We need a small air-driven gripper with four jaws that open and close together about one centre. It's for a firm that runs its own assembly cells and pays for its own repairs. It will pick up housings from outside or by a bore. Their fitters should be able to change every seal on the bench with hand tools, and grease it without taking it apart. Figure on 2,000 a year, at about €90 each to make.

At 0.5 MPa each jaw should give 55 N closing and 61 N opening, measured 30 mm out along the finger, and move 4 mm. The heaviest part is 1.1 kg, held by friction alone: count on 0.2 and a safety factor of 4. The air is filtered but not oiled, 0.15 to 0.7 MPa. It runs up to 60 cycles a minute, indoors and dry, from -20 to 70 °C, and should repeat within 0.02 mm. Without fingers, keep it under 350 g, 50 mm long and inside an 80 mm circle with the jaws open.

It has to fit what they own. The adapter plates have a 34 mm spigot just under 2 mm high, and bolts on a 38 x 25 mm rectangle. Some use M5 from behind, others M4 from the front. A 3 mm pin stands 3 mm proud, 22 mm from centre, midway between two bolts that are 38 apart. Their fingers want a seat 8 h9 wide and 20 long, two M4 threads 11 apart, and a cross slot 2 H9 wide and 2 deep. They use M5 fittings and round 4 mm cylinder switches. We're a turning and milling shop, with grinding in house and hardening and anodising sent out. We have no wire erosion, and nobody to fit parts by hand.

## Design

**1. What the grip asks for**

Holding 1.1 kg takes 1.1 × 9.81 × 4 / (0.2 × 4 jaws) = 54 N a jaw, so the 55 N closing force is the real need. At 0.7 MPa the opening force rises to 61 × 0.7/0.5 = 85 N, 30 mm beyond the finger seat. That is the load case for jaws and guides. If one jaw meets the work first, it briefly takes the whole piston force.

**2. A piston that fits behind the spigot**

The piston goes in from the rear, through the 34 mm locating recess, so the bore must be smaller than that. I take 32 mm with a 10 mm rod: 804 mm² pushing and 726 mm² pulling. At 0.5 MPa that is 402 and 363 N.

A 25 mm bore gives 0.5 × 491 / 4 = 61 N of thrust per jaw. The ramp chosen below turns that into 55 N, before the guides take their share, which is too little. A 40 mm bore would leave about 0.2 mm of wall beside the M5 mounting threads.

**3. One wedge for four jaws**

Four bell cranks could turn the piston's motion outward, but they add four levers and four pins that wear at the buyer's expense. One wedge with four sloping T-slots does it with a single moving piece. It pushes the jaws out, pulls them in and keeps them in step.

The T-heads are on the jaws and the slots in the wedge. The other way round, each jaw would need walls outside such a slot at its inner end, where the four closed jaws taper to 3.6 mm to clear one another.

The finger seats start at radius 10 when closed, partly over the bore. Seats wholly outside the 32 mm bore would end beyond radius 40 when open and break the 80 mm circle.

**4. Ramp angle: force against length**

The ramps lie at 40° to the axis, so a jaw moves tan 40° = 0.84 mm per millimetre of piston. With about 17 N lost in the seals, each jaw gets (402 − 17)/4 = 96 N of thrust. At friction 0.14 (8°) the ramp turns this into 96/tan 48° = 86 N. The wedge's thrust on the jaw's inner end offsets part of the finger's tilt, so I estimate that the guides take about 25 N with a 30 mm finger, which leaves just over 60 N. Closing works out near 55 N.

- At 45° the ramp gives only 72 N, and the guides bring that below 61 N.
- At 30° the piston needs about 2.3 mm more stroke, in the cylinder and again in the wedge's cavity. The gripper grows to about 50.1 mm, just over the 50 allowed.

The stroke is 5.6 mm: 5.6 × 0.84 = 4.70 mm, less 0.12/cos 40° = 0.16 mm of T-head play, gives 4.54 mm a jaw. The length tolerances need the extra. The body with its coat can take 0.11 mm of stroke, cover and piston 0.10 mm each, and the bumper, moulded within 0.15 mm, as much again: 0.46 mm in all. The T-heads' play can reach 0.18 mm. A 5.1 mm stroke could then leave only 4.64 × 0.839 − 0.18/cos 40° = 3.66 mm, while 5.6 mm leaves 5.14 × 0.839 − 0.18/cos 40° = 4.08 mm.

**5. Jaws that slide in the body itself**

Ball guides would hold less friction, but the notch for an M4 bolt head leaves only 1.5 mm of metal beside the jaw slot, and the cost aim speaks against them too. So hardened, ground steel jaws run directly in hard-anodised slots.

- The 7.98 mm neck guides sideways in an 8.05 mm slot. The 13 mm foot has 0.5 mm free on each side.
- The foot's flanges carry the tilt. Open, about 10.8 mm of sole still stands on the guide. With the two pressures centred two thirds of that length apart, the finger load makes a couple of 85 × 40.5 / 7.2 = 478 N, or about 26 MPa on half that length of both flanges, and about 104 MPa if one jaw takes everything.
- Closed is the worst place for the pull. The T-head's backs then engage over 2.9 mm of height, about 11.6 mm². At 0.7 MPa, (508/4)/sin 40° = 198 N gives 17 MPa, or four times that if one jaw takes everything. Fully open, the push still has 1.7 mm of height, about 11 mm²: (563/4)/sin 40° = 219 N gives 20 MPa.

**6. Keeping side load off the piston**

The rod runs in a 6.2 mm dividing wall, and the wedge's head runs in a 23 mm cavity, level with the ramps. The head takes the side load when one jaw touches first. The piston is 31.6 mm in a 32 mm bore, so only its seal touches and it needs no wear band.

**7. Stops that leave the air a way in**

Closing, the piston lands on a 0.9 mm raised ring on the rear cover. Opening, a polyurethane bumper lands on the dividing wall and keeps the piston 0.5 mm off it. Air can therefore always reach the piston's face. The wedge stops 0.5 mm short of the front plate.

The closing port lies level with the dividing wall and reaches the rod side through a cross drilling. The opening port enters between cover and piston.

**8. Switches and mass**

A ring magnet on the piston works the switches through 3.1 mm of aluminium. The body holds roughly 58 cm³ of metal: 155 g in aluminium, but 450 g in steel, over the whole allowance.

**Making the pieces**

- Body, aluminium 6063-T6: sawn from an extrusion that already has the switch channels, turned from both ends, milled, hard anodised, bores polished. The cylinder is part of it, which saves a tube and a joint.
- Jaws, stainless 420: milled, hardened, then ground on every sliding face. The grooves behind the T-head are open to the side, so a wheel gets in.
- Wedge, stainless 420: turned, slots milled to size, hardened, then ground on rod and head. No wheel enters the T-slots and we have no wire erosion, so the slots carry 0.12 mm of play.
- Piston and rear cover, aluminium 6061-T6: turned, the cover also drilled and tapped, then anodised.
- Front plate, stainless 304: laser-cut, then drilled and countersunk.
- Bumper: moulded TPU. Magnet washer: die-cut nitrile.
- Bought: three nitrile O-rings, magnet, bonded sealing washer, DIN 472 ring and screws.

There are no cables inside. Two air tubes and the switch leads belong to the cell.

**Assembly**

1. Fit the greased rod seal into the dividing wall.
2. Slide the greased jaws in from outside and leave them 6.8 mm short of their places.
3. Push the wedge in from the front. Its flared throats find the jaws, and its lips draw them in.
4. Screw on the front plate.
5. Put the bumper on the rod. Push on the piston with its seal, magnet and washer, and tighten the M5 screw to 5 N m.
6. Fit the cover with its seal, then the retaining ring.
7. Test for leaks, stroke and force.

**Service**

First the air is shut off and both check valves (see Weak spots) are vented by hand, or the air they hold can throw the rear cover out as its ring comes free. Circlip pliers free the rear cover. A plain cover would have no grip and need air to ease it out, and even 0.15 MPa × 908 mm² = 136 N can throw it at the fitter. So it has a blind M2.5 thread in a small boss at its centre, where the cover can lie at any angle. The boss ends 0.2 mm short of the locating recess. A 20 mm screw, to be packed with each gripper (it isn't in the model yet) and held with pliers, pulls the cover out with the air off. The thread is 1.5 mm deep, 1.3 mm of it below the countersink, and leaves 0.6 mm of floor. Even 136 N on about π × 2.5 × 1.3 / 2 = 5.1 mm² gives only 27 MPa, which is little for this aluminium. Hex keys then free the piston and the front plate. With the wedge out, a pin through the rod guide pushes the piston out, and all three O-rings can be changed. The bonded washer comes off with the M5 screw. The slides are greased through the slots' mouths every million cycles, which is 278 hours at full rate.

**Check against the brief**

Holding the part when the air fails: missed. The model that follows still lacks the check valves for it (see Weak spots), and that holds up its release. Which valve opens at 0.15 MPa against the air it holds, and can be vented by hand, has still to be worked out.

- 55 N closing, 61 N opening: to be tested. The estimate has no margin above friction 0.14. If either force falls short, the ramp angle must come down from 40°, for which 4.5 mm of length is free.
- 1.1 kg: to be tested, as it rests on the 55 N.
- 4 mm travel: met. It is 4.54 mm at nominal sizes, and 4.08 mm with the length tolerances of body, piston, cover and bumper and the T-heads' play all at their worst.
- 0.15 to 0.7 MPa: to be tested. At the top it is the 1.5 mm wall between jaw slot and bolt notch, which helps to carry the jaw's tilt: its stress with the whole force on one jaw has to be worked out before release, and the slot narrowed if it is too high; at the bottom it is smooth motion, with 0.15 × 726 = 109 N of pull.
- 60 cycles a minute: to be tested. At 100 mm/s two strokes take 0.11 s.
- -20 to 70 °C: to be tested, above all seals and grease when cold.
- 0.02 mm repeatability: to be tested. The plays are larger than this, so it relies on the load taking them up the same way each time.
- Mass: met, about 300 g of 350: body 155, jaws 83, the rest 62.
- Length: met, 45.5 mm of 50 over the jaws.
- 80 mm circle: met, under 71 mm.
- Finger, port and switch interfaces: met in their sizes. The finger seats stand 2.5 mm proud of the body, 0.5 mm more than their cross slot is deep. How well the magnet works the switches is to be tested.
- Adapter: bolt pattern met, recess and pin hole met in their sizes. The hard coat could leave these two up to 0.025 mm under size, so both are cut 0.025 mm larger before it: at their smallest they end at 34.025 − 0.025 = 34 mm and 3.025 − 0.025 = 3 mm. How spigot and pin enter together is to be tested on the buyer's plates.
- Bench repair with hand tools: met once the M2.5 screw is packed, as it pulls the rear cover out with the air off.
- No fitting by hand: met for the jaws, as any of them has 0.015 to 0.075 mm of play in any coated slot. Whether the wedge's slots stay within 0.02 mm in hardening is to be tested; if not, their play must grow, and the stroke with it to keep the 4 mm of travel.
- Greasing without taking it apart: met for slides and wedge, with the interval to be tested. The cylinder's seals are greased only when it is open, and the air brings no oil, so their life is to be tested. To the buyer: is fresh grease at each seal change enough for these?
- €90 at 2,000 a year: not costed; that takes shop hours and quotes before release. The one-piece body and cylinder, plain slides, milled wedge slots and stock seals serve it.

Weak spots: the grip is lost with the air, and the jaw slots have no wipers, so this gripper is for dry, clean cells only. To the buyer: are yours free of chips and dust? If not, it needs wipers. To keep the part from dropping, each air tube needs a pilot-operated check valve close to its port, one that still opens at 0.15 MPa, with a hand vent for service; how long the seals hold the grip has to be tested.

design.py (build123d, millimetres) builds the pieces and their assembly, and ends with product, the parts list, where each made piece names the folder of its shop programs. Its other words: bodies: what moves as one, the first standing still; joins: how the copies of a body hold; joints: a tree, each at 0 in the pose drawn; flexible: thin and springy; stops: copies that meet at the end of a range; couples: gears, screws, belts and cables; order: each copy with the way it comes from, and how far; show: about six seconds of the product at work; stands: false if it is held, hung or bolted down; mounted: what a wall, door or bench holds; part_of: the larger machine; yearly: how many are made in a year; spec: the ratings, loads, sizes and flows of such a product; aside: pushed off its place meanwhile; drives: what moves each axis; tools: tool points with their payload; tolerances: datums, sizes and fits that matter, by piece.

FILE: design.py
"""Z is the body's axis, from the rear face toward the jaws."""
from math import atan2, cos, degrees, hypot, pi, radians, sin, tan

from build123d import *


EDGE = 0.3  # edge break and lead-in
PLAY, SLOT_PLAY = 0.06, 0.07  # of wedge and of jaws in the body before its hard coat, which takes up 0.025
HOOK_PLAY = 0.12  # of a T-head in the wedge; the air takes it up before a jaw grips
DRILL_POINT = 140
TAP_DRILL = {2.5: 2.05, 4: 3.3, 5: 4.2}  # ISO metric coarse
PITCH = {2.5: 0.45, 4: 0.7, 5: 0.8}
MOUTH = 0.4  # a tapped hole's countersink is this much wider than its thread

# Body
BODY_D, BODY_L, NOSE_CHAMFER = 55, 43, 2
LINE_Z, LINE_W, LINE_DEPTH = 30.5, 0.5, 0.3  # fine groove behind the jaw slots
JAWS = 4
SLOT_Z, SLOT_H, SLOT_W, SEAT_W, RELIEF = 32, 6, 14, 8, 0.5  # T-slots
JAW_NECK = SEAT_W - 0.02  # the finger seat, in the middle of 8 h9
NECK_W = JAW_NECK + SLOT_PLAY
ROOT_R = 0.5  # radius between a jaw's neck and flanges, and the chamfer on the slot's lips that clears it
MOUNT_X, MOUNT_Y, NOTCH_W, NOTCH_DEPTH = 38, 25, 8, 9  # notches for ISO 4762 M4 heads
MOUNT_M, MOUNT_DEPTH = 5, 10  # M5 from the rear, drilled through for M4 from the front
DOWEL_D, DOWEL_DEPTH, DOWEL_R = 3.025, 3.6, 22  # 3 H9 when coated, for an ISO 2338 pin set 3 deep
CHANNEL_ANGLE, CHANNEL_W, CHANNEL_FLOOR, CHANNEL_R = 35, 9, 23.5, 0.4  # switch channel, from the lower jaw
CHANNEL_ANGLES = (270 + CHANNEL_ANGLE, 270 - CHANNEL_ANGLE)
SWITCH_D, SWITCH_R, SWITCH_MOUTH = 4.2, 21.2, 3  # keyhole for a round 4 mm cylinder switch
PORT_ANGLE, PORT_Z, SPOT_D, SPOT_DEPTH = 20, 25, 8.5, 0.8  # closing port, from the upper jaw
PORT_M, PORT_THREAD, PORT_DRILLED = 5, 5, 6.5  # M5 x 0.8 for a push-in fitting
REAR_PORT_Z = 7.8  # opening port; its airway cuts through the cover's seat and ends within the bore's lead-in
PORTS = ((90 - PORT_ANGLE, PORT_Z), (90 + PORT_ANGLE, REAR_PORT_Z))
AIRWAY_D, RISER_D, RISER_R = 1.5, 2.5, 14  # cross drilling to the rod side

# Cylinder
BORE_D = 32  # the gripper's size
BORE_END, WALL = 22.8, 6.2  # dividing wall, which guides the rod
BORE_LEAD, BORE_LEAD_L = 0.5, 1.4  # lead-in for the piston seal
RECESS_D, RECESS_DEPTH = 34.025, 2  # locating recess, 34 H9 when coated
RING_T, RING_GROOVE_D, RING_GROOVE_W = 1.5, 35.7, 1.7  # DIN 472 ring for a 34 bore; coated, the groove is 1.6 H13
GROOVE_LEAD, GROOVE_LEAD_L = 0.35, 0.6  # leads the cover seal out of the ring's groove
RING_W, RING_LUG, RING_GAP, RING_EYE, RING_EYE_X = 3.3, 4.8, 8, 2.5, 13.4
ROD_D, CAVITY_D = 10, 23  # the wedge's two bearings: its rod runs in the wall, its head in the cavity
ROD_SEAL, ROD_GROOVE_D, ROD_GROOVE_W = (9.8, 1.9), 13.3, 2.3  # O-ring JIS B 2401 P10 in a pneumatic gland, squeezed 12%
CAVITY_Z = BORE_END + WALL
ROD_SEAL_Z = BORE_END + WALL / 2

# Rear cover
COVER_D, COVER_T, COVER_FLOAT = RECESS_D - 0.1, 3.6, 0.3
COVER_SEAL, COVER_GROOVE_D, COVER_GROOVE_W = (31, 1.5), 31.6, 2
STOP_D, STOP_H, HEAD_ROOM_D, COVER_FLOOR = 18, 0.9, 12, 1.9
PULLER_M, PULLER_THREAD, PULLER_DRILLED = 2.5, 1.5, 2.2  # blind thread for the screw that pulls the cover out
BOSS_D, BOSS_H = 7, 1.3  # around that thread; ends short of the locating recess
COVER_Z = RECESS_DEPTH + RING_T
SEAT_Z = COVER_Z + COVER_T + COVER_FLOAT

# Piston, with its magnet and bumper
STROKE = 5.6  # moves each jaw its full 4, even with the T-heads' play and all length tolerances at their worst
PISTON_D, PISTON_L, LAND = BORE_D - 0.4, 8.7, 1.2  # the rod carries it, and only its seal touches the bore
PISTON_SEAL, PISTON_GROOVE_D, PISTON_GROOVE_W = (28, 2), 28.5, 2.6  # pneumatic gland, squeezed 12%
MAGNET_D, MAGNET_BORE, MAGNET_T = 30, 22, 2
HUB_D = MAGNET_BORE - 0.1
KEEPER_D, KEEPER_BORE, KEEPER_T, KEEPER_GROOVE_W, KEEPER_SQUEEZE = 28, 20, 1, 1.1, 0.2  # the washer presses the magnet onto the skirt
BUMPER_D, BUMPER_BORE, BUMPER_T, BUMPER_SEAT_D, BUMPER_SEAT = 17, 9.6, 1.5, 17.5, 1  # stretched onto the rod
PILOT_D, PILOT_DEPTH, WEB, HEAD_BORE_D, BOLT_HOLE_D = ROD_D - PLAY / 2, 2, 2, 11, 5.5
BOLT_M, BOLT_L, BOLT_HEAD_D, BOLT_HEAD_H, BOLT_KEY, BOLT_SOCKET = 5, 10, 8.5, 5, 4, 2.75  # ISO 4762, tightened to 5 N m
WASHER_D, WASHER_BORE, WASHER_T, WASHER_WEB = 9, 5.7, 1, 0.2  # self-centring bonded seal for M5
PISTON_Z = COVER_Z + COVER_T + STOP_H
SKIRT_L = 2 * LAND + PISTON_GROOVE_W
KEEPER_GROOVE_Z = SKIRT_L + MAGNET_T + KEEPER_T - KEEPER_SQUEEZE - KEEPER_GROOVE_W
PILOT_FLOOR = PISTON_L - BUMPER_SEAT - PILOT_DEPTH
HEAD_BORE_DEPTH = PILOT_FLOOR - WEB

# Wedge
RAMP = 40  # degrees from the axis
WEDGE_D, WEDGE_H, ROD_L = CAVITY_D - PLAY, 5.3, 15.9
CENTRE_D = 2.5  # centre hole, for grinding rod and head in one holding
ROD_RELIEF_W, ROD_RELIEF_D, ROD_LEAD, ROD_LEAD_L = 0.8, 9.5, 0.3, 0.8
ROD_THREAD, ROD_DRILLED = 8.5, 10.5
RAMP_TOP_R = 4  # where a ramp leaves the wedge's top
HOOK_W, HOOK_T, THROAT_W, LIP_T = 7, 1.8, 3.5, 2.3  # T-slots, milled to size before hardening in place of wire erosion
FLARE_FROM, FLARE_L, FLARE = 7.5, 1.5, 0.5  # lead-in at a throat's lower mouth, measured down the ramp
WEDGE_Z = PISTON_Z + PILOT_FLOOR
WEDGE_L = ROD_L + WEDGE_H
JAW_RATIO = tan(radians(RAMP))
JAW_STROKE = STROKE * JAW_RATIO

# Jaw
JAW_R, JAW_L, JAW_H, FOOT_W, JAW_CHAMFER = 20, 20, 13.5, 13, 0.4  # JAW_R: middle of the finger seat, closed
KEY_W, KEY_DEPTH = 2.01, 2  # cross slot for the finger's key, in the middle of 2 H9
FINGER_M, FINGER_PITCH, FINGER_THREAD, FINGER_DRILLED = 4, 11, 8, 9.5  # finger screws
TONGUE_L, TONGUE_H, NOSE_W = 7.6, 6.8, 3.6  # T-head under the front plate, mitred to clear its neighbours
NECK_LEAD = 0.6  # the tongue's taper on each side, which leads the neck into its slot
HOOK_CLEAR = 0.2  # beside T-head and web, and behind the wedge's lips
DRAWN_BACK = 6.8  # how far out the jaws wait for the wedge, within 0.5
JAW_Z = SLOT_Z + SLOT_PLAY / 2
FOOT_H = SLOT_H - SLOT_PLAY
PUSH, PULL, SHOULDER = HOOK_PLAY / 2, HOOK_T - HOOK_PLAY / 2, HOOK_T + LIP_T + HOOK_CLEAR  # the jaw's sloping faces, from the wedge's ramp
HEAD_W, WEB_W = HOOK_W - 2 * HOOK_CLEAR, THROAT_W - 2 * HOOK_CLEAR
JAW_RAMP_X = RAMP_TOP_R + (WEDGE_Z + WEDGE_L - JAW_Z) * JAW_RATIO - JAW_R  # where the ramp meets the sole

# Front plate
PLATE_D, PLATE_T, PLATE_CORNER = 35.2, 2, 1
PLATE_GAP, PLATE_END_GAP = 0.5, 0.8  # beside a jaw, and behind it when closed
PLATE_SEAT_D = PLATE_D + 0.6
SCREW_M, SCREW_L, SCREW_HEAD_D, SCREW_KEY, SCREW_SOCKET, SCREW_HOLE_D = 2.5, 6, 5.6, 1.5, 1.1, 2.9  # ISO 10642
SCREW_R, SCREW_ANGLE, SCREW_THREAD, SCREW_DRILLED = 14, 45, 5, 6.5
PLATE_Z = BODY_L - PLATE_T

JAW_ANGLES = [k * 360 / JAWS for k in range(JAWS)]
MOUNTS = [(i * MOUNT_X / 2, j * MOUNT_Y / 2) for i, j in ((1, 1), (-1, 1), (-1, -1), (1, -1))]
SPOT_R = BODY_D / 2 - SPOT_DEPTH
AIRWAY_DEPTHS = (SPOT_R - RISER_R, SPOT_R - BORE_D / 2 + 0.5)
RISER_DEPTH = PORT_Z + AIRWAY_D / 2 - BORE_END
ON_FLOOR = (Align.CENTER, Align.CENTER, Align.MIN)
FROM_LEFT = (Align.MIN, Align.CENTER)


def polar(r, angle):
    return r * cos(radians(angle)), r * sin(radians(angle))


def point_length(d):
    return d / 2 / tan(radians(DRILL_POINT / 2))


def turned(profile):
    """A solid of revolution about Z from (radius, z) corners."""
    with BuildPart(mode=Mode.PRIVATE) as solid:
        with BuildSketch(Plane.XZ) as section:
            Polygon(*profile, align=None)
        revolve(section.sketch, Axis.Z)
    return solid.part


def drilled(d, depth):
    """A blind hole down from z = 0, with the drill's point."""
    return turned([(0, 0), (0, -depth - point_length(d)), (d / 2, -depth), (d / 2, 0)])


def tapped(m, thread, depth):
    """A tapped hole down from z = 0: countersink, thread, tap drill and its point."""
    core, sink = TAP_DRILL[m] / 2, MOUTH / 2
    return turned([(0, 0), (0, -depth - point_length(2 * core)), (core, -depth), (core, -thread), (m / 2, -thread), (m / 2, -sink), (m / 2 + sink, 0)])


def port_plane(angle, z):
    """A port's spot face, with its normal outward."""
    return Plane((*polar(SPOT_R, angle), z), x_dir=(0, 0, 1), z_dir=(*polar(1, angle), 0))


def ramp_section(x, z):
    """The plane square to a ramp through (x, 0, z): its x runs across the ramp, its y away from the wedge's core."""
    return Plane((x, 0, z), x_dir=(0, -1, 0), z_dir=(-sin(radians(RAMP)), 0, cos(radians(RAMP))))


def ramp_plane(x, z):
    """The plane of a ramp through (x, 0, z): its x runs down the ramp, its normal away from the wedge's core."""
    return Plane((x, 0, z), x_dir=(sin(radians(RAMP)), 0, -cos(radians(RAMP))), z_dir=(cos(radians(RAMP)), 0, sin(radians(RAMP))))


def both_sides(half):
    """An outline that is symmetric about X, anticlockwise, from its corners on +Y in the order of rising x."""
    return [(x, -y) for x, y in half] + half[::-1]


def body_section(d=BODY_D):
    """The extruded profile: a round with two switch channels."""
    with BuildSketch(mode=Mode.PRIVATE) as channel:
        with Locations((CHANNEL_FLOOR, 0)):
            Rectangle(BODY_D / 4, CHANNEL_W, align=FROM_LEFT)
        with Locations((SWITCH_R, 0)):
            Circle(SWITCH_D / 2)
            Rectangle(SWITCH_D, SWITCH_MOUTH, align=FROM_LEFT)
    with BuildSketch(mode=Mode.PRIVATE) as section:
        Circle(d / 2)
        for angle in CHANNEL_ANGLES:
            add(channel.sketch, rotation=angle, mode=Mode.SUBTRACT)
        fillet([v for e in section.edges().filter_by(GeomType.LINE) for v in e.vertices()], CHANNEL_R)
    return section.sketch


def make_body():
    r, recess, bore, rod, cavity, seat = (d / 2 for d in (BODY_D, RECESS_D, BORE_D, ROD_D, CAVITY_D, PLATE_SEAT_D))
    ring_end = RECESS_DEPTH + RING_GROOVE_W
    gland = ROD_SEAL_Z - ROD_GROOVE_W / 2, ROD_SEAL_Z + ROD_GROOVE_W / 2
    rear = Plane.XY.rotated((180, 0, 0))
    with BuildPart() as body:
        extrude(body_section(), BODY_L)
        # Turned outside: rear edge, fine groove and nose
        add(turned([(r - EDGE, 0), (r + EDGE, 0), (r + EDGE, 2 * EDGE)]), mode=Mode.SUBTRACT)
        add(turned([(r - LINE_DEPTH, LINE_Z), (r + 1, LINE_Z), (r + 1, LINE_Z + LINE_W), (r - LINE_DEPTH, LINE_Z + LINE_W)]), mode=Mode.SUBTRACT)
        add(turned([(r - NOSE_CHAMFER, BODY_L), (r + 1, BODY_L - NOSE_CHAMFER - 1), (r + 1, BODY_L)]), mode=Mode.SUBTRACT)
        # Recess, ring groove, cover seat, cylinder, rod guide with its gland, wedge cavity and plate seat
        add(turned([
            (0, 0), (recess + EDGE, 0), (recess, EDGE), (recess, RECESS_DEPTH), (RING_GROOVE_D / 2, RECESS_DEPTH), (RING_GROOVE_D / 2, ring_end),
            (recess + GROOVE_LEAD, ring_end), (recess, ring_end + GROOVE_LEAD_L), (recess, SEAT_Z),
            (bore + BORE_LEAD, SEAT_Z), (bore, SEAT_Z + BORE_LEAD_L), (bore, BORE_END),
            (rod, BORE_END), (rod, gland[0]), (ROD_GROOVE_D / 2, gland[0]), (ROD_GROOVE_D / 2, gland[1]), (rod, gland[1]),
            (rod, CAVITY_Z - EDGE), (rod + EDGE, CAVITY_Z), (cavity, CAVITY_Z), (cavity, PLATE_Z - EDGE), (cavity + EDGE, PLATE_Z),
            (seat, PLATE_Z), (seat, BODY_L - EDGE), (seat + EDGE, BODY_L), (0, BODY_L)]), mode=Mode.SUBTRACT)
        # Two T-slots, crossing
        for plane in (Plane.YZ, Plane.XZ):
            with BuildSketch(plane) as slot:
                with Locations((0, SLOT_Z)):
                    Rectangle(SLOT_W, SLOT_H, align=(Align.CENTER, Align.MIN))
                with Locations((0, SLOT_Z - RELIEF)):
                    Rectangle(NECK_W, BODY_L, align=(Align.CENTER, Align.MIN))
                chamfer(slot.vertices().group_by(Axis.Y)[2].sort_by(Axis.X)[1:3], ROOT_R)
            extrude(amount=BODY_D, both=True, mode=Mode.SUBTRACT)
        # Notches for the heads of the mounting bolts
        with BuildSketch(Plane.XY.offset(BODY_L)):
            for x, y in MOUNTS:
                with Locations(Location((x, y), degrees(atan2(y, x)))):
                    Circle(NOTCH_W / 2)
                    Rectangle(NOTCH_W, NOTCH_W, align=FROM_LEFT)
        extrude(amount=-NOTCH_DEPTH, mode=Mode.SUBTRACT)
        # Mounting threads and dowel hole
        with Locations(rear):
            with Locations(*MOUNTS):
                add(tapped(MOUNT_M, MOUNT_DEPTH, BODY_L), mode=Mode.SUBTRACT)
            with Locations((0, DOWEL_R)):
                add(drilled(DOWEL_D, DOWEL_DEPTH), mode=Mode.SUBTRACT)
                CounterSinkHole(DOWEL_D / 2, DOWEL_D / 2 + EDGE, 1, 90)
        # Threads for the front plate
        with Locations((0, 0, PLATE_Z)):
            with PolarLocations(SCREW_R, JAWS, SCREW_ANGLE):
                add(tapped(SCREW_M, SCREW_THREAD, SCREW_DRILLED), mode=Mode.SUBTRACT)
        # Ports: chamfered spot face, thread and airway
        for port, depth in zip(PORTS, AIRWAY_DEPTHS):
            with Locations(port_plane(*port)):
                Cone(SPOT_D / 2, SPOT_D / 2 + 2 * SPOT_DEPTH, 2 * SPOT_DEPTH, align=ON_FLOOR, mode=Mode.SUBTRACT)
                add(tapped(PORT_M, PORT_THREAD, PORT_DRILLED), mode=Mode.SUBTRACT)
                add(drilled(AIRWAY_D, depth), mode=Mode.SUBTRACT)
        # Riser from the cylinder's end to the closing port's airway
        with Locations(Location((*polar(RISER_R, PORTS[0][0]), BORE_END), (180, 0, 0))):
            add(drilled(RISER_D, RISER_DEPTH), mode=Mode.SUBTRACT)
    return body.part


def jaw_outline(part, width):
    """The plan of the foot, with its mitred nose; of the neck, which tapers to that nose; or of the finger seat. Other corners are chamfered."""
    x, y, c = JAW_L / 2, width / 2, JAW_CHAMFER
    tip, nose = -x - TONGUE_L, NOSE_W / 2
    inner = {"foot": [(tip, nose), (tip + y - nose, y)],
             "neck": [(tip, nose), (tip + y - NECK_LEAD - nose, y - NECK_LEAD), (-x, y)],
             "seat": [(-x, y - c), (c - x, y)]}
    return both_sides([*inner[part], (x - c, y), (x, y - c)])


def throat_outline():
    """The plan of the gap between two lips, on its ramp."""
    y = THROAT_W / 2
    return both_sides([(-HOOK_W, y), (FLARE_FROM, y), (FLARE_FROM + FLARE_L, y + FLARE), (FLARE_FROM + HOOK_W, y + FLARE)])


def make_jaw():
    """Origin on the sole, under the middle of the finger seat; +X points outward."""
    with BuildPart() as jaw:
        # Foot, with its edges broken
        with BuildSketch():
            Polygon(*jaw_outline("foot", FOOT_W), align=None)
        extrude(amount=FOOT_H)
        rims = jaw.edges().group_by(Axis.Z)
        chamfer([e for e in rims[0] if e.center().X > -JAW_L / 2] + rims[-1].filter_by(Axis.X), EDGE)
        # Neck, with the tongue that runs under the front plate
        with BuildSketch(Plane.XY.offset(FOOT_H / 2)):
            Polygon(*jaw_outline("neck", JAW_NECK), align=None)
        extrude(amount=TONGUE_H - FOOT_H / 2)
        # Finger seat and its cross slot
        with BuildSketch(Plane.XY.offset(TONGUE_H)):
            Polygon(*jaw_outline("seat", JAW_NECK), align=None)
        extrude(amount=JAW_H - TONGUE_H)
        chamfer(jaw.edges().group_by(Axis.Z)[-1], EDGE)
        roots = jaw.edges().filter_by_position(Axis.Z, FOOT_H - EDGE / 4, FOOT_H + EDGE / 4)
        fillet([e for e in roots if e.length > NOSE_W and abs(e.center().Y) < NECK_W / 2 and e.center().X < JAW_L / 4], ROOT_R)
        x, floor = KEY_W / 2, JAW_H - KEY_DEPTH
        with BuildSketch(Plane.XZ):
            Polygon((-x, floor), (x, floor), (x, JAW_H - EDGE), (x + EDGE, JAW_H), (-x - EDGE, JAW_H), (-x, JAW_H - EDGE), align=None)
        extrude(amount=FOOT_W, both=True, mode=Mode.SUBTRACT)
        # Sloping T-head: ramp, sides, and an open groove for each of the wedge's lips
        # The shoulder behind the grooves meets the sole close to the cavity's wall, so that the open jaw still stands on 10.8 of its guide.
        half = [(HEAD_W / 2, PUSH), (HEAD_W / 2, PULL), (WEB_W / 2, PULL), (WEB_W / 2, SHOULDER), (FOOT_W, SHOULDER), (FOOT_W, -FOOT_W)]
        with BuildSketch(ramp_section(JAW_RAMP_X, 0)):
            Polygon(*reversed(half), *[(-x, y) for x, y in half], align=None)
        extrude(amount=2 * JAW_L, both=True, mode=Mode.SUBTRACT)
        # Threads for the finger
        with Locations((0, 0, JAW_H)):
            with GridLocations(FINGER_PITCH, 0, 2, 1):
                add(tapped(FINGER_M, FINGER_THREAD, FINGER_DRILLED), mode=Mode.SUBTRACT)
    return jaw.part


def make_wedge():
    """Origin on the rod's end."""
    rod, r, relief = (ROD_D - PLAY) / 2, WEDGE_D / 2, ROD_L - ROD_RELIEF_W
    with BuildPart() as wedge:
        add(turned([
            (0, 0), (rod - ROD_LEAD, 0), (rod, ROD_LEAD_L), (rod, relief), (ROD_RELIEF_D / 2, relief), (ROD_RELIEF_D / 2, ROD_L),
            (r - EDGE, ROD_L), (r, ROD_L + EDGE), (r, WEDGE_L - EDGE), (r - EDGE, WEDGE_L), (CENTRE_D / 2, WEDGE_L), (0, WEDGE_L - CENTRE_D / 2)]))
        # Four sloping T-slots, each with a flat over its lips and a flared throat; the round lands between them run in the cavity
        for angle in JAW_ANGLES:
            with BuildSketch(Plane(Rot(0, 0, angle) * ramp_section(RAMP_TOP_R, WEDGE_L).location)):
                Rectangle(HOOK_W, HOOK_T, align=(Align.CENTER, Align.MIN))
                with Locations((0, HOOK_T + LIP_T)):
                    Rectangle(WEDGE_D, WEDGE_H, align=(Align.CENTER, Align.MIN))
            extrude(amount=WEDGE_D, both=True, mode=Mode.SUBTRACT)
            with BuildSketch(Plane(Rot(0, 0, angle) * ramp_plane(RAMP_TOP_R, WEDGE_L).location)):
                Polygon(*throat_outline(), align=None)
            extrude(amount=WEDGE_H, mode=Mode.SUBTRACT)
        with Locations(Rot(180, 0, 0)):
            add(tapped(BOLT_M, ROD_THREAD, ROD_DRILLED), mode=Mode.SUBTRACT)
    return wedge.part


def make_piston():
    """Origin on the rear face."""
    r, hub, pilot, seat = PISTON_D / 2, HUB_D / 2, PILOT_D / 2, PISTON_L - BUMPER_SEAT
    with BuildPart() as piston:
        add(turned([
            (HEAD_BORE_D / 2 + EDGE, 0), (r - EDGE, 0), (r, EDGE), (r, SKIRT_L - EDGE), (r - EDGE, SKIRT_L), (hub, SKIRT_L),
            (hub, PISTON_L - EDGE), (hub - EDGE, PISTON_L), (BUMPER_SEAT_D / 2 + EDGE, PISTON_L), (BUMPER_SEAT_D / 2, PISTON_L - EDGE),
            (BUMPER_SEAT_D / 2, seat), (pilot + EDGE, seat), (pilot, seat - EDGE), (pilot, PILOT_FLOOR), (BOLT_HOLE_D / 2, PILOT_FLOOR),
            (BOLT_HOLE_D / 2, HEAD_BORE_DEPTH), (HEAD_BORE_D / 2, HEAD_BORE_DEPTH), (HEAD_BORE_D / 2, EDGE)]))
        # Grooves for the seal and the magnet washer
        for root, z, width in ((PISTON_GROOVE_D, LAND, PISTON_GROOVE_W), (KEEPER_BORE, KEEPER_GROOVE_Z, KEEPER_GROOVE_W)):
            add(turned([(root / 2, z), (BORE_D, z), (BORE_D, z + width), (root / 2, z + width)]), mode=Mode.SUBTRACT)
    return piston.part


def make_rear_cover():
    """Origin on the outer face; the raised ring inside is the piston's stop."""
    r, top, land = COVER_D / 2, COVER_T + STOP_H, (COVER_T - COVER_GROOVE_W) / 2
    with BuildPart() as cover:
        add(turned([
            (0, -BOSS_H), (BOSS_D / 2 - EDGE, -BOSS_H), (BOSS_D / 2, EDGE - BOSS_H), (BOSS_D / 2, 0),
            (r, 0), (r, land), (COVER_GROOVE_D / 2, land), (COVER_GROOVE_D / 2, land + COVER_GROOVE_W), (r, land + COVER_GROOVE_W),
            (r, COVER_T - EDGE), (r - EDGE, COVER_T), (STOP_D / 2, COVER_T), (STOP_D / 2, top),
            (HEAD_ROOM_D / 2, top), (HEAD_ROOM_D / 2, COVER_FLOOR), (0, COVER_FLOOR)]))
        # Blind thread on the axis, so that the cover can lie at any angle
        with Locations(Location((0, 0, -BOSS_H), (180, 0, 0))):
            add(tapped(PULLER_M, PULLER_THREAD, PULLER_DRILLED), mode=Mode.SUBTRACT)
    return cover.part


def make_front_plate():
    with BuildPart() as plate:
        with BuildSketch() as outline:
            Circle(PLATE_D / 2)
            with PolarLocations(JAW_R - JAW_L / 2 - PLATE_END_GAP, JAWS):
                Rectangle(JAW_L, SEAT_W + 2 * PLATE_GAP, align=FROM_LEFT, mode=Mode.SUBTRACT)
            fillet([v for v in outline.vertices() if hypot(v.X, v.Y) < SCREW_R], PLATE_GAP)
            fillet([v for v in outline.vertices() if hypot(v.X, v.Y) > SCREW_R and min(abs(v.X), abs(v.Y)) > 1], PLATE_CORNER)
        extrude(amount=PLATE_T)
        with Locations((0, 0, PLATE_T)):
            with PolarLocations(SCREW_R, JAWS, SCREW_ANGLE):
                CounterSinkHole(SCREW_HOLE_D / 2, SCREW_HEAD_D / 2, counter_sink_angle=90)
    return plate.part


def flat_ring(outer, inner, thickness):
    with BuildPart() as ring:
        with BuildSketch() as section:
            Circle(outer / 2)
            Circle(inner / 2, mode=Mode.SUBTRACT)
        extrude(section.sketch, thickness)
    return ring.part


def o_ring(bore, cord):
    with BuildPart() as ring:
        Torus((bore + cord) / 2, cord / 2)
    return ring.part


def make_bumper():
    return flat_ring(BUMPER_D, BUMPER_BORE, BUMPER_T)


def make_magnet_washer():
    return flat_ring(KEEPER_D, KEEPER_BORE, KEEPER_T)


def make_magnet():
    return flat_ring(MAGNET_D, MAGNET_BORE, MAGNET_T)


def make_sealing_washer():
    """Steel ring and rubber lip as one; the thin web in its bore holds on the screw's thread."""
    with BuildPart() as washer:
        add(flat_ring(WASHER_D, WASHER_BORE, WASHER_T))
        with Locations((0, 0, (WASHER_T - WASHER_WEB) / 2)):
            add(flat_ring(WASHER_BORE, BOLT_M, WASHER_WEB))
    return washer.part


def make_piston_seal():
    return o_ring(*PISTON_SEAL)


def make_rod_seal():
    return o_ring(*ROD_SEAL)


def make_cover_seal():
    return o_ring(*COVER_SEAL)


def make_retaining_ring():
    """As it lies in its groove: deepest at the back, with two eyes for the pliers."""
    r, offset = RING_GROOVE_D / 2, RING_W / 4
    eyes = [(RING_EYE_X, side * (RING_GAP + RING_LUG) / 2) for side in (1, -1)]
    with BuildPart() as ring:
        with BuildSketch():
            Circle(r)
            with Locations((offset, 0)):
                Circle(r - RING_W + offset, mode=Mode.SUBTRACT)
            Rectangle(RING_GROOVE_D, RING_GAP, align=FROM_LEFT, mode=Mode.SUBTRACT)
            with Locations(*eyes):
                Circle(RING_LUG / 2)
                Rectangle(RING_LUG, RING_LUG, align=FROM_LEFT)
                Circle(RING_EYE / 2, mode=Mode.SUBTRACT)
            Circle(r, mode=Mode.INTERSECT)
        extrude(amount=RING_T)
    return ring.part


def make_piston_screw():
    r, head, point = BOLT_M / 2, BOLT_HEAD_D / 2, BOLT_M / 10
    with BuildPart() as screw:
        add(turned([(0, -BOLT_L), (r - point, -BOLT_L), (r, point - BOLT_L), (r, 0), (head, 0),
                    (head, BOLT_HEAD_H - point), (head - point, BOLT_HEAD_H), (0, BOLT_HEAD_H)]))
        with BuildSketch(Plane.XY.offset(BOLT_HEAD_H)):
            RegularPolygon(BOLT_KEY / 2, 6, major_radius=False)
        extrude(amount=-BOLT_SOCKET, mode=Mode.SUBTRACT)
    return screw.part


def make_plate_screw():
    r, head, point = SCREW_M / 2, SCREW_HEAD_D / 2, SCREW_M / 10
    with BuildPart() as screw:
        add(turned([(0, -SCREW_L), (r - point, -SCREW_L), (r, point - SCREW_L), (r, r - head), (head, 0), (0, 0)]))
        with BuildSketch():
            RegularPolygon(SCREW_KEY / 2, 6, major_radius=False)
        extrude(amount=-SCREW_SOCKET, mode=Mode.SUBTRACT)
    return screw.part


ROLL, AXIS_HEIGHT = 45, BODY_D / 2
PLACE = Plane((BODY_L / 2, 0, AXIS_HEIGHT), x_dir=(0, -cos(radians(ROLL)), sin(radians(ROLL))), z_dir=(-1, 0, 0)).location


def at(x, y, z):
    return list((PLACE * Pos(x, y, z)).position)


def way(x, y, z):
    return [a - b for a, b in zip(at(x, y, z), at(0, 0, 0))]


if __name__ == "__main__":
    jaw, plate_screw = make_jaw(), make_plate_screw()
    washer_z = PISTON_Z + HEAD_BORE_DEPTH - WASHER_T
    assembly = Compound(children=[
        PLACE * make_body(),  # Body-1
        *[PLACE * Rot(0, 0, a) * Pos(JAW_R, 0, JAW_Z) * jaw for a in JAW_ANGLES],  # Jaw
        PLACE * Pos(0, 0, WEDGE_Z) * make_wedge(),  # Wedge-1
        PLACE * Pos(0, 0, PISTON_Z) * make_piston(),  # Piston-1
        PLACE * Pos(0, 0, PISTON_Z + SKIRT_L / 2) * make_piston_seal(),  # Piston seal-1
        PLACE * Pos(0, 0, PISTON_Z + SKIRT_L) * make_magnet(),  # Magnet-1
        PLACE * Pos(0, 0, PISTON_Z + SKIRT_L + MAGNET_T) * make_magnet_washer(),  # Magnet washer-1
        PLACE * Pos(0, 0, PISTON_Z + PISTON_L - BUMPER_SEAT) * make_bumper(),  # Bumper-1
        PLACE * Pos(0, 0, washer_z) * make_sealing_washer(),  # Sealing washer-1
        PLACE * Pos(0, 0, washer_z) * Rot(180, 0, 0) * make_piston_screw(),  # Piston screw, thread lock-1
        PLACE * Pos(0, 0, ROD_SEAL_Z) * make_rod_seal(),  # Rod seal-1
        PLACE * Pos(0, 0, COVER_Z) * make_rear_cover(),  # Rear cover-1
        PLACE * Pos(0, 0, COVER_Z + COVER_T / 2) * make_cover_seal(),  # Cover seal-1
        PLACE * Pos(0, 0, RECESS_DEPTH) * make_retaining_ring(),  # Retaining ring-1
        PLACE * Pos(0, 0, PLATE_Z) * make_front_plate(),  # Front plate-1
        *[PLACE * Pos(*polar(SCREW_R, a + SCREW_ANGLE), BODY_L) * plate_screw for a in JAW_ANGLES],  # Plate screw, thread lock
    ])

FRONT, REAR = way(0, 0, 1), way(0, 0, -1)
OUTWARD = {n: way(*polar(1, a), 0) for n, a in enumerate(JAW_ANGLES, 1)}
RATED_MPA, MOST_MPA = 0.5, 0.7
GRIP_N, FINGER_L = 61, 30  # a greased jaw's opening force at the rated pressure, this far out along the user's finger
BORE_AREA = pi / 4 * BORE_D ** 2
BOLT = "Piston screw, thread lock"
SCREW = "Plate screw, thread lock"
SLIDE_GREASE, SEAL_GREASE = "lithium grease NLGI 2 with 3% MoS2", "lithium grease NLGI 1 for pneumatic NBR seals"
SIDES = (1, -1)


def on_ramp(x, z, down, y, above):
    """A point so far down a ramp through (x, 0, z), across it and above it."""
    return ramp_plane(x, z).from_local_coords((down, y, above))


def held(band, points, angles=(0,), **more):
    """Plane faces, by a point on each, that lie within the band either way of their place; repeated at each angle about Z."""
    return [{"at": list(Vector(p).rotate(Axis.Z, a)), "place": band, **more} for a in angles for p in points]


product = {
    "name": "Four-jaw pneumatic gripper",
    "yearly": 2000,
    "pieces": {
        "Body": {"folder": "body", "material": "aluminium 6063-T6", "finish": "anodised aluminium"},
        "Jaw": {"folder": "jaw", "material": "stainless steel 420", "finish": "grey steel"},
        "Wedge": {"folder": "wedge", "material": "stainless steel 420", "finish": "stainless steel"},
        "Piston": {"folder": "piston", "material": "aluminium 6061-T6", "finish": "anodised aluminium"},
        "Rear cover": {"folder": "rear_cover", "material": "aluminium 6061-T6", "finish": "anodised aluminium"},
        "Front plate": {"folder": "front_plate", "material": "stainless steel 304", "finish": "stainless steel"},
        "Bumper": {"folder": "bumper", "material": "TPU", "finish": "#d8b060 plastic"},
        "Magnet washer": {"folder": "magnet_washer", "material": "rubber NBR", "finish": "black rubber"},
        "Magnet": {"bought": "ring magnet 30 x 22 x 2, bonded NdFeB", "material": "bonded NdFeB", "finish": "dark grey paint", "grams": 3.9},
        # The O-rings, like bumper and magnet washer, sit stretched and squeezed, but are drawn at their free size
        "Piston seal": {"bought": "ORING %gx%g" % PISTON_SEAL, "material": "rubber NBR"},
        "Rod seal": {"bought": "ORING %gx%g" % ROD_SEAL, "material": "rubber NBR"},
        "Cover seal": {"bought": "ORING %gx%g" % COVER_SEAL, "material": "rubber NBR"},
        "Sealing washer": {"bought": "self-centring bonded sealing washer M5, 5.7 x 9 x 1, steel with NBR lip", "material": "steel", "finish": "zinc steel", "grams": 0.3},
        "Retaining ring": {"bought": "internal retaining ring (circlip) DIN 472 34 x 1.5", "material": "spring steel", "finish": "blackened steel", "flexible": True, "grams": 3.2},
        BOLT: {"bought": f"ISO4762 M{BOLT_M}x{BOLT_L}"},
        SCREW: {"bought": f"ISO10642 M{SCREW_M}x{SCREW_L}"},
    },
    "bodies": {
        "housing": ["Body-1"],
        "piston": ["Piston-1", "Wedge-1", "Piston seal-1", "Magnet-1", "Magnet washer-1", "Bumper-1", "Sealing washer-1", f"{BOLT}-1"],
        **{f"jaw {n}": [f"Jaw-{n}"] for n in OUTWARD},
    },
    "joins": [["Retaining ring-1", "Body-1", "snap"]],
    "joints": [
        {"name": "stroke", "type": "slide", "on": "housing", "moves": "piston", "at": at(0, 0, ROD_SEAL_Z), "axis": FRONT, "range": [0, STROKE]},
        *[{"name": f"jaw {n}", "type": "slide", "on": "housing", "moves": f"jaw {n}", "at": at(*polar(JAW_R, a), SLOT_Z + SLOT_H / 2),
           "axis": OUTWARD[n], "range": [0, JAW_STROKE]} for n, a in enumerate(JAW_ANGLES, 1)],
    ],
    # No gears: each T-head slides in a sloping slot of the wedge, whose floor pushes the jaw out and whose lips pull it in
    "couples": [{"follows": f"jaw {n}", "drive": "stroke", "ratio": JAW_RATIO, "between": [f"Jaw-{n}", "Wedge-1"]} for n in OUTWARD],
    "stops": [
        {"joint": "stroke", "at": 0, "between": ["Piston-1", "Rear cover-1"]},
        {"joint": "stroke", "at": STROKE, "between": ["Bumper-1", "Body-1"]},
    ],
    # Supply: filtered air, 0.15 to 0.7 MPa, from the user's 5/2 valve to the two ports. The rear port opens the jaws, the front port closes them.
    # There is nothing electric inside: the piston's magnet works the user's switches in the channels.
    # These forces open the jaws; closing, the rod takes a tenth of the area, and they are 363 and 508 N
    "drives": [{"joint": "stroke", "by": ["Body-1", "Piston-1"], "rated": round(RATED_MPA * BORE_AREA), "peak": round(MOST_MPA * BORE_AREA), "speed": 100}],
    "tools": [{"on": "Jaw-1", "at": at(JAW_R, 0, JAW_Z + JAW_H), "payload_kg": 1.1}],
    # It is greased as it is built, and needs no oil in the air. The reliefs under the jaws and the wedge's cavity hold a store;
    # the slides are greased again through the slots' mouths every million cycles.
    "order": [
        # The body stands on its rear face, in a nest with a spigot and a dowel. Seal grease: 0.3 g on cylinder, rod guide and gland.
        {"put": ["Body-1"]},
        # The greased rod seal is folded through the rod guide and springs into its gland
        {"put": ["Rod seal-1"], "from": FRONT, "travel": 25},
        # Slide grease: 0.3 g on each jaw's foot, neck and T-head. Its tapered tongue leads it in sideways, and its sloping heel lifts it onto the ledges.
        # It is left drawn back, 6.8 short of its place, where the grease keeps it.
        *[{"put": [f"Jaw-{n}"], "from": OUTWARD[n], "travel": 30} for n in OUTWARD],
        # Slide grease: 0.3 g on the wedge's slots and lands. Held and clocked by two of its flats, it goes home in one straight push:
        # rod guide and cavity centre it, its flared throats find the jaws' webs, and over the last 8 its lips draw the jaws to their places.
        {"put": ["Wedge-1"], "from": FRONT, "travel": 35, "aside": {f"Jaw-{n}": [DRAWN_BACK * v for v in OUTWARD[n]] for n in OUTWARD}},
        # The plate keeps the wedge in while bumper and piston are pushed on from the rear.
        {"put": ["Front plate-1"], "from": FRONT, "travel": 10},
        {"put": [f"{SCREW}-{n}" for n in OUTWARD], "from": FRONT, "travel": 12},
        {"put": ["Bumper-1"], "from": REAR, "travel": 25},
        {"group": "piston", "steps": [
            {"put": ["Piston-1"]},
            {"put": ["Piston seal-1"], "from": REAR, "travel": 8},
            {"put": ["Magnet-1"], "from": FRONT, "travel": 8},
            {"put": ["Magnet washer-1"], "from": FRONT, "travel": 8},
        ]},
        # Seal grease: 0.2 g on piston seal and cover seal.
        {"put": ["@piston"], "from": REAR, "travel": 25},
        # The washer's web keeps it on the screw; the jaws hold the wedge against the tightening torque.
        {"group": "screw", "steps": [{"put": [f"{BOLT}-1"]}, {"put": ["Sealing washer-1"], "from": FRONT, "travel": 12}]},
        {"put": ["@screw"], "from": REAR, "travel": 25},
        {"group": "cover", "steps": [{"put": ["Rear cover-1"]}, {"put": ["Cover seal-1"], "from": FRONT, "travel": 8}]},
        {"put": ["@cover"], "from": REAR, "travel": 15},
        # Pliers close the ring by its eyes, and let it open in the groove.
        {"put": ["Retaining ring-1"], "from": REAR, "travel": 10},
    ],
    "show": [{"move": {"stroke": s}, "seconds": t} for s, t in ((STROKE, 1.2), (STROKE / 2, 0.8), (STROKE / 2, 0.8), (STROKE, 0.8), (0, 1.4), (STROKE, 0.5), (0, 0.5))],
    "stands": False,
    "mounted": ["Body-1"],
    "part_of": "robot arm",
    "tolerances": {
        # The body's sizes hold before its hard coat, its roughness after the coat is polished.
        "Body": {"general": "ISO 2768-mK", "datums": [[0, DOWEL_R - DOWEL_D, 0], [0, RECESS_D / 2, RECESS_DEPTH / 2], [0, -DOWEL_R, DOWEL_DEPTH / 2]], "features": [
            {"at": [BORE_D / 2, 0, BORE_END - STROKE], "size": "H8", "ra": 0.4},
            {"at": [RECESS_D / 2, 0, RECESS_DEPTH / 2], "size": "H9"},
            {"at": [RECESS_D / 2, 0, COVER_Z + COVER_T / 2], "size": "H9", "ra": 0.8},
            {"at": [0, -DOWEL_R, DOWEL_DEPTH / 2], "size": "H9", "position": 0.1},
            # The wedge's two bearings, with 0.035 to 0.07 of play when coated, and the rod seal's gland
            *[{"at": [ROD_D / 2, 0, z], "size": "H7", "position": 0.03, "ra": 0.4} for z in (BORE_END + 1, CAVITY_Z - 1)],
            {"at": [*polar(CAVITY_D / 2, SCREW_ANGLE), SLOT_Z], "size": "H7", "position": 0.03, "ra": 0.4},
            {"at": [ROD_GROOVE_D / 2, 0, ROD_SEAL_Z], "size": "H9", "position": 0.05},
            # The retaining ring's groove, to DIN 472
            {"at": [RING_GROOVE_D / 2, 0, RECESS_DEPTH + RING_T / 2], "size": "H12"},
            *held(0.03, [(RING_GROOVE_D / 2 - 0.2, 0, z) for z in (RECESS_DEPTH, RECESS_DEPTH + RING_GROOVE_W)]),
            # Each T-slot's flanks, ledges and roof, about the slot's own middle, which lies within 0.05 of its place:
            # any jaw runs in any coated slot with 0.015 to 0.075 of play, across and in height
            *held(0.012, [(JAW_R, s * y, z) for s in SIDES for y, z in (
                (NECK_W / 2, PLATE_Z), ((NECK_W + FOOT_W) / 4, SLOT_Z), ((NECK_W + FOOT_W) / 4, SLOT_Z + SLOT_H))], JAW_ANGLES, ra=0.8),
            # The faces that set both ends of the stroke, and the wedge's room
            *held(0.05, [(*polar(r, SCREW_ANGLE), z) for r, z in (
                ((RECESS_D - BORE_LEAD) / 2, SEAT_Z), (ROD_D, BORE_END), (ROD_D, CAVITY_Z), (SCREW_R + SCREW_M, PLATE_Z))])]},
        "Rear cover": {"general": "ISO 2768-fH", "features": [
            {"at": [COVER_D / 2, 0, EDGE], "size": "h9"},
            {"at": [COVER_GROOVE_D / 2, 0, COVER_T / 2], "size": "h9", "position": 0.05}]},
        # From the sole, one side of the neck, and the cross slot's outer flank
        "Jaw": {"general": "ISO 2768-fH", "datums": [[0, 0, 0], [0, JAW_NECK / 2, JAW_H - 2 * KEY_DEPTH], [KEY_W / 2, 0, JAW_H - KEY_DEPTH / 2]], "features": [
            *held(0.005, [(0, -JAW_NECK / 2, JAW_H - 2 * KEY_DEPTH)], ra=0.4),  # neck and finger seat, within 8 h9
            *held(0.005, [(0, s * (NECK_W + FOOT_W) / 4, FOOT_H) for s in SIDES], ra=0.4),  # flanges
            *held(0.01, [(-KEY_W / 2, 0, JAW_H - KEY_DEPTH / 2)]),  # cross slot, within 2 H9
            *held(0.02, [(s * KEY_W, 0, JAW_H) for s in SIDES]),  # the seat's top
            # The T-head's ramp and backs: the band holds over the whole face, and so holds its angle too
            *held(0.01, [on_ramp(JAW_RAMP_X, 0, -2, y, above) for y, above in (
                (0, PUSH), *[(s * (HEAD_W + WEB_W) / 4, PULL) for s in SIDES])], ra=0.4)]},
        # From the rod's end and the rod
        "Wedge": {"general": "ISO 2768-fH", "datums": [[0, ROD_D / 2 - 1, 0], [(ROD_D - PLAY) / 2, 0, ROD_L / 2]], "features": [
            {"at": [(ROD_D - PLAY) / 2, 0, ROD_L / 2], "size": "h6", "ra": 0.4},
            {"at": [*polar(WEDGE_D / 2, SCREW_ANGLE), ROD_L + WEDGE_H / 2], "size": "h6", "position": 0.01, "ra": 0.4},
            *held(0.05, [(CENTRE_D, 0, WEDGE_L)]),  # the top, which stops short of the front plate
            # Ramps and lips, over their whole faces and after hardening: a T-head has 0.06 to 0.18 of play, and the jaws' radii agree within 0.04 either way
            *held(0.02, [on_ramp(RAMP_TOP_R, WEDGE_L, 4, y, above) for y, above in (
                (0, 0), *[(s * (HOOK_W + THROAT_W) / 4, HOOK_T) for s in SIDES])], JAW_ANGLES, ra=0.8)]},
        # From the pilot's floor and the pilot
        "Piston": {"general": "ISO 2768-fH", "datums": [[PILOT_D / 2 - 1, 0, PILOT_FLOOR], [PILOT_D / 2, 0, PILOT_FLOOR + 0.5]], "features": [
            {"at": [PILOT_D / 2, 0, PILOT_FLOOR + 0.5], "size": "H7"},
            *[{"at": [PISTON_D / 2, 0, z], "size": "h9", "position": 0.03} for z in (LAND / 2, SKIRT_L - LAND / 2)],
            {"at": [HUB_D / 2, 0, SKIRT_L + MAGNET_T / 2], "size": "h9"},
            {"at": [PISTON_GROOVE_D / 2, 0, SKIRT_L / 2], "size": "h8", "position": 0.03, "ra": 0.8}]},
    },
    "spec": {
        "grams": 300,  # without fingers
        "celsius": [-20, 70],
        "grease": {"slides and wedge": SLIDE_GREASE, "seals and bores": SEAL_GREASE},
        # One piston works all four jaws at once, so each is listed with a quarter of its force; closing, a jaw gives 55 N
        "work": [{"drive": "stroke", "by": "fluid", "out": f"jaw {n}", "travel": 4, "newtons": GRIP_N, "rated": round(RATED_MPA * BORE_AREA / JAWS)} for n in OUTWARD],
        "loads": [{"in": "Body-1", "bar": 10 * MOST_MPA},
                  {"on": "Jaw-1", "newtons": round(GRIP_N * MOST_MPA / RATED_MPA), "way": OUTWARD[1], "at": at(JAW_R, 0, JAW_Z + JAW_H + FINGER_L)}],
        "mates": [["Body-1", "M5"], ["Jaw-1", "M4"]],
        # Nothing flows through: each way ends in its own chamber, beside the piston, and empties back through its port
        "flows": [{"of": "air", "bar": 10 * MOST_MPA, "in": at(*polar(SPOT_R - 1, angle), z), "out": at(*polar(BORE_D / 2 - 3, angle + 180), room), "bore": 0.9}
                  for (angle, z), room in zip(PORTS, (BORE_END - STROKE / 2, PISTON_Z - STOP_H / 2))],
    },
}
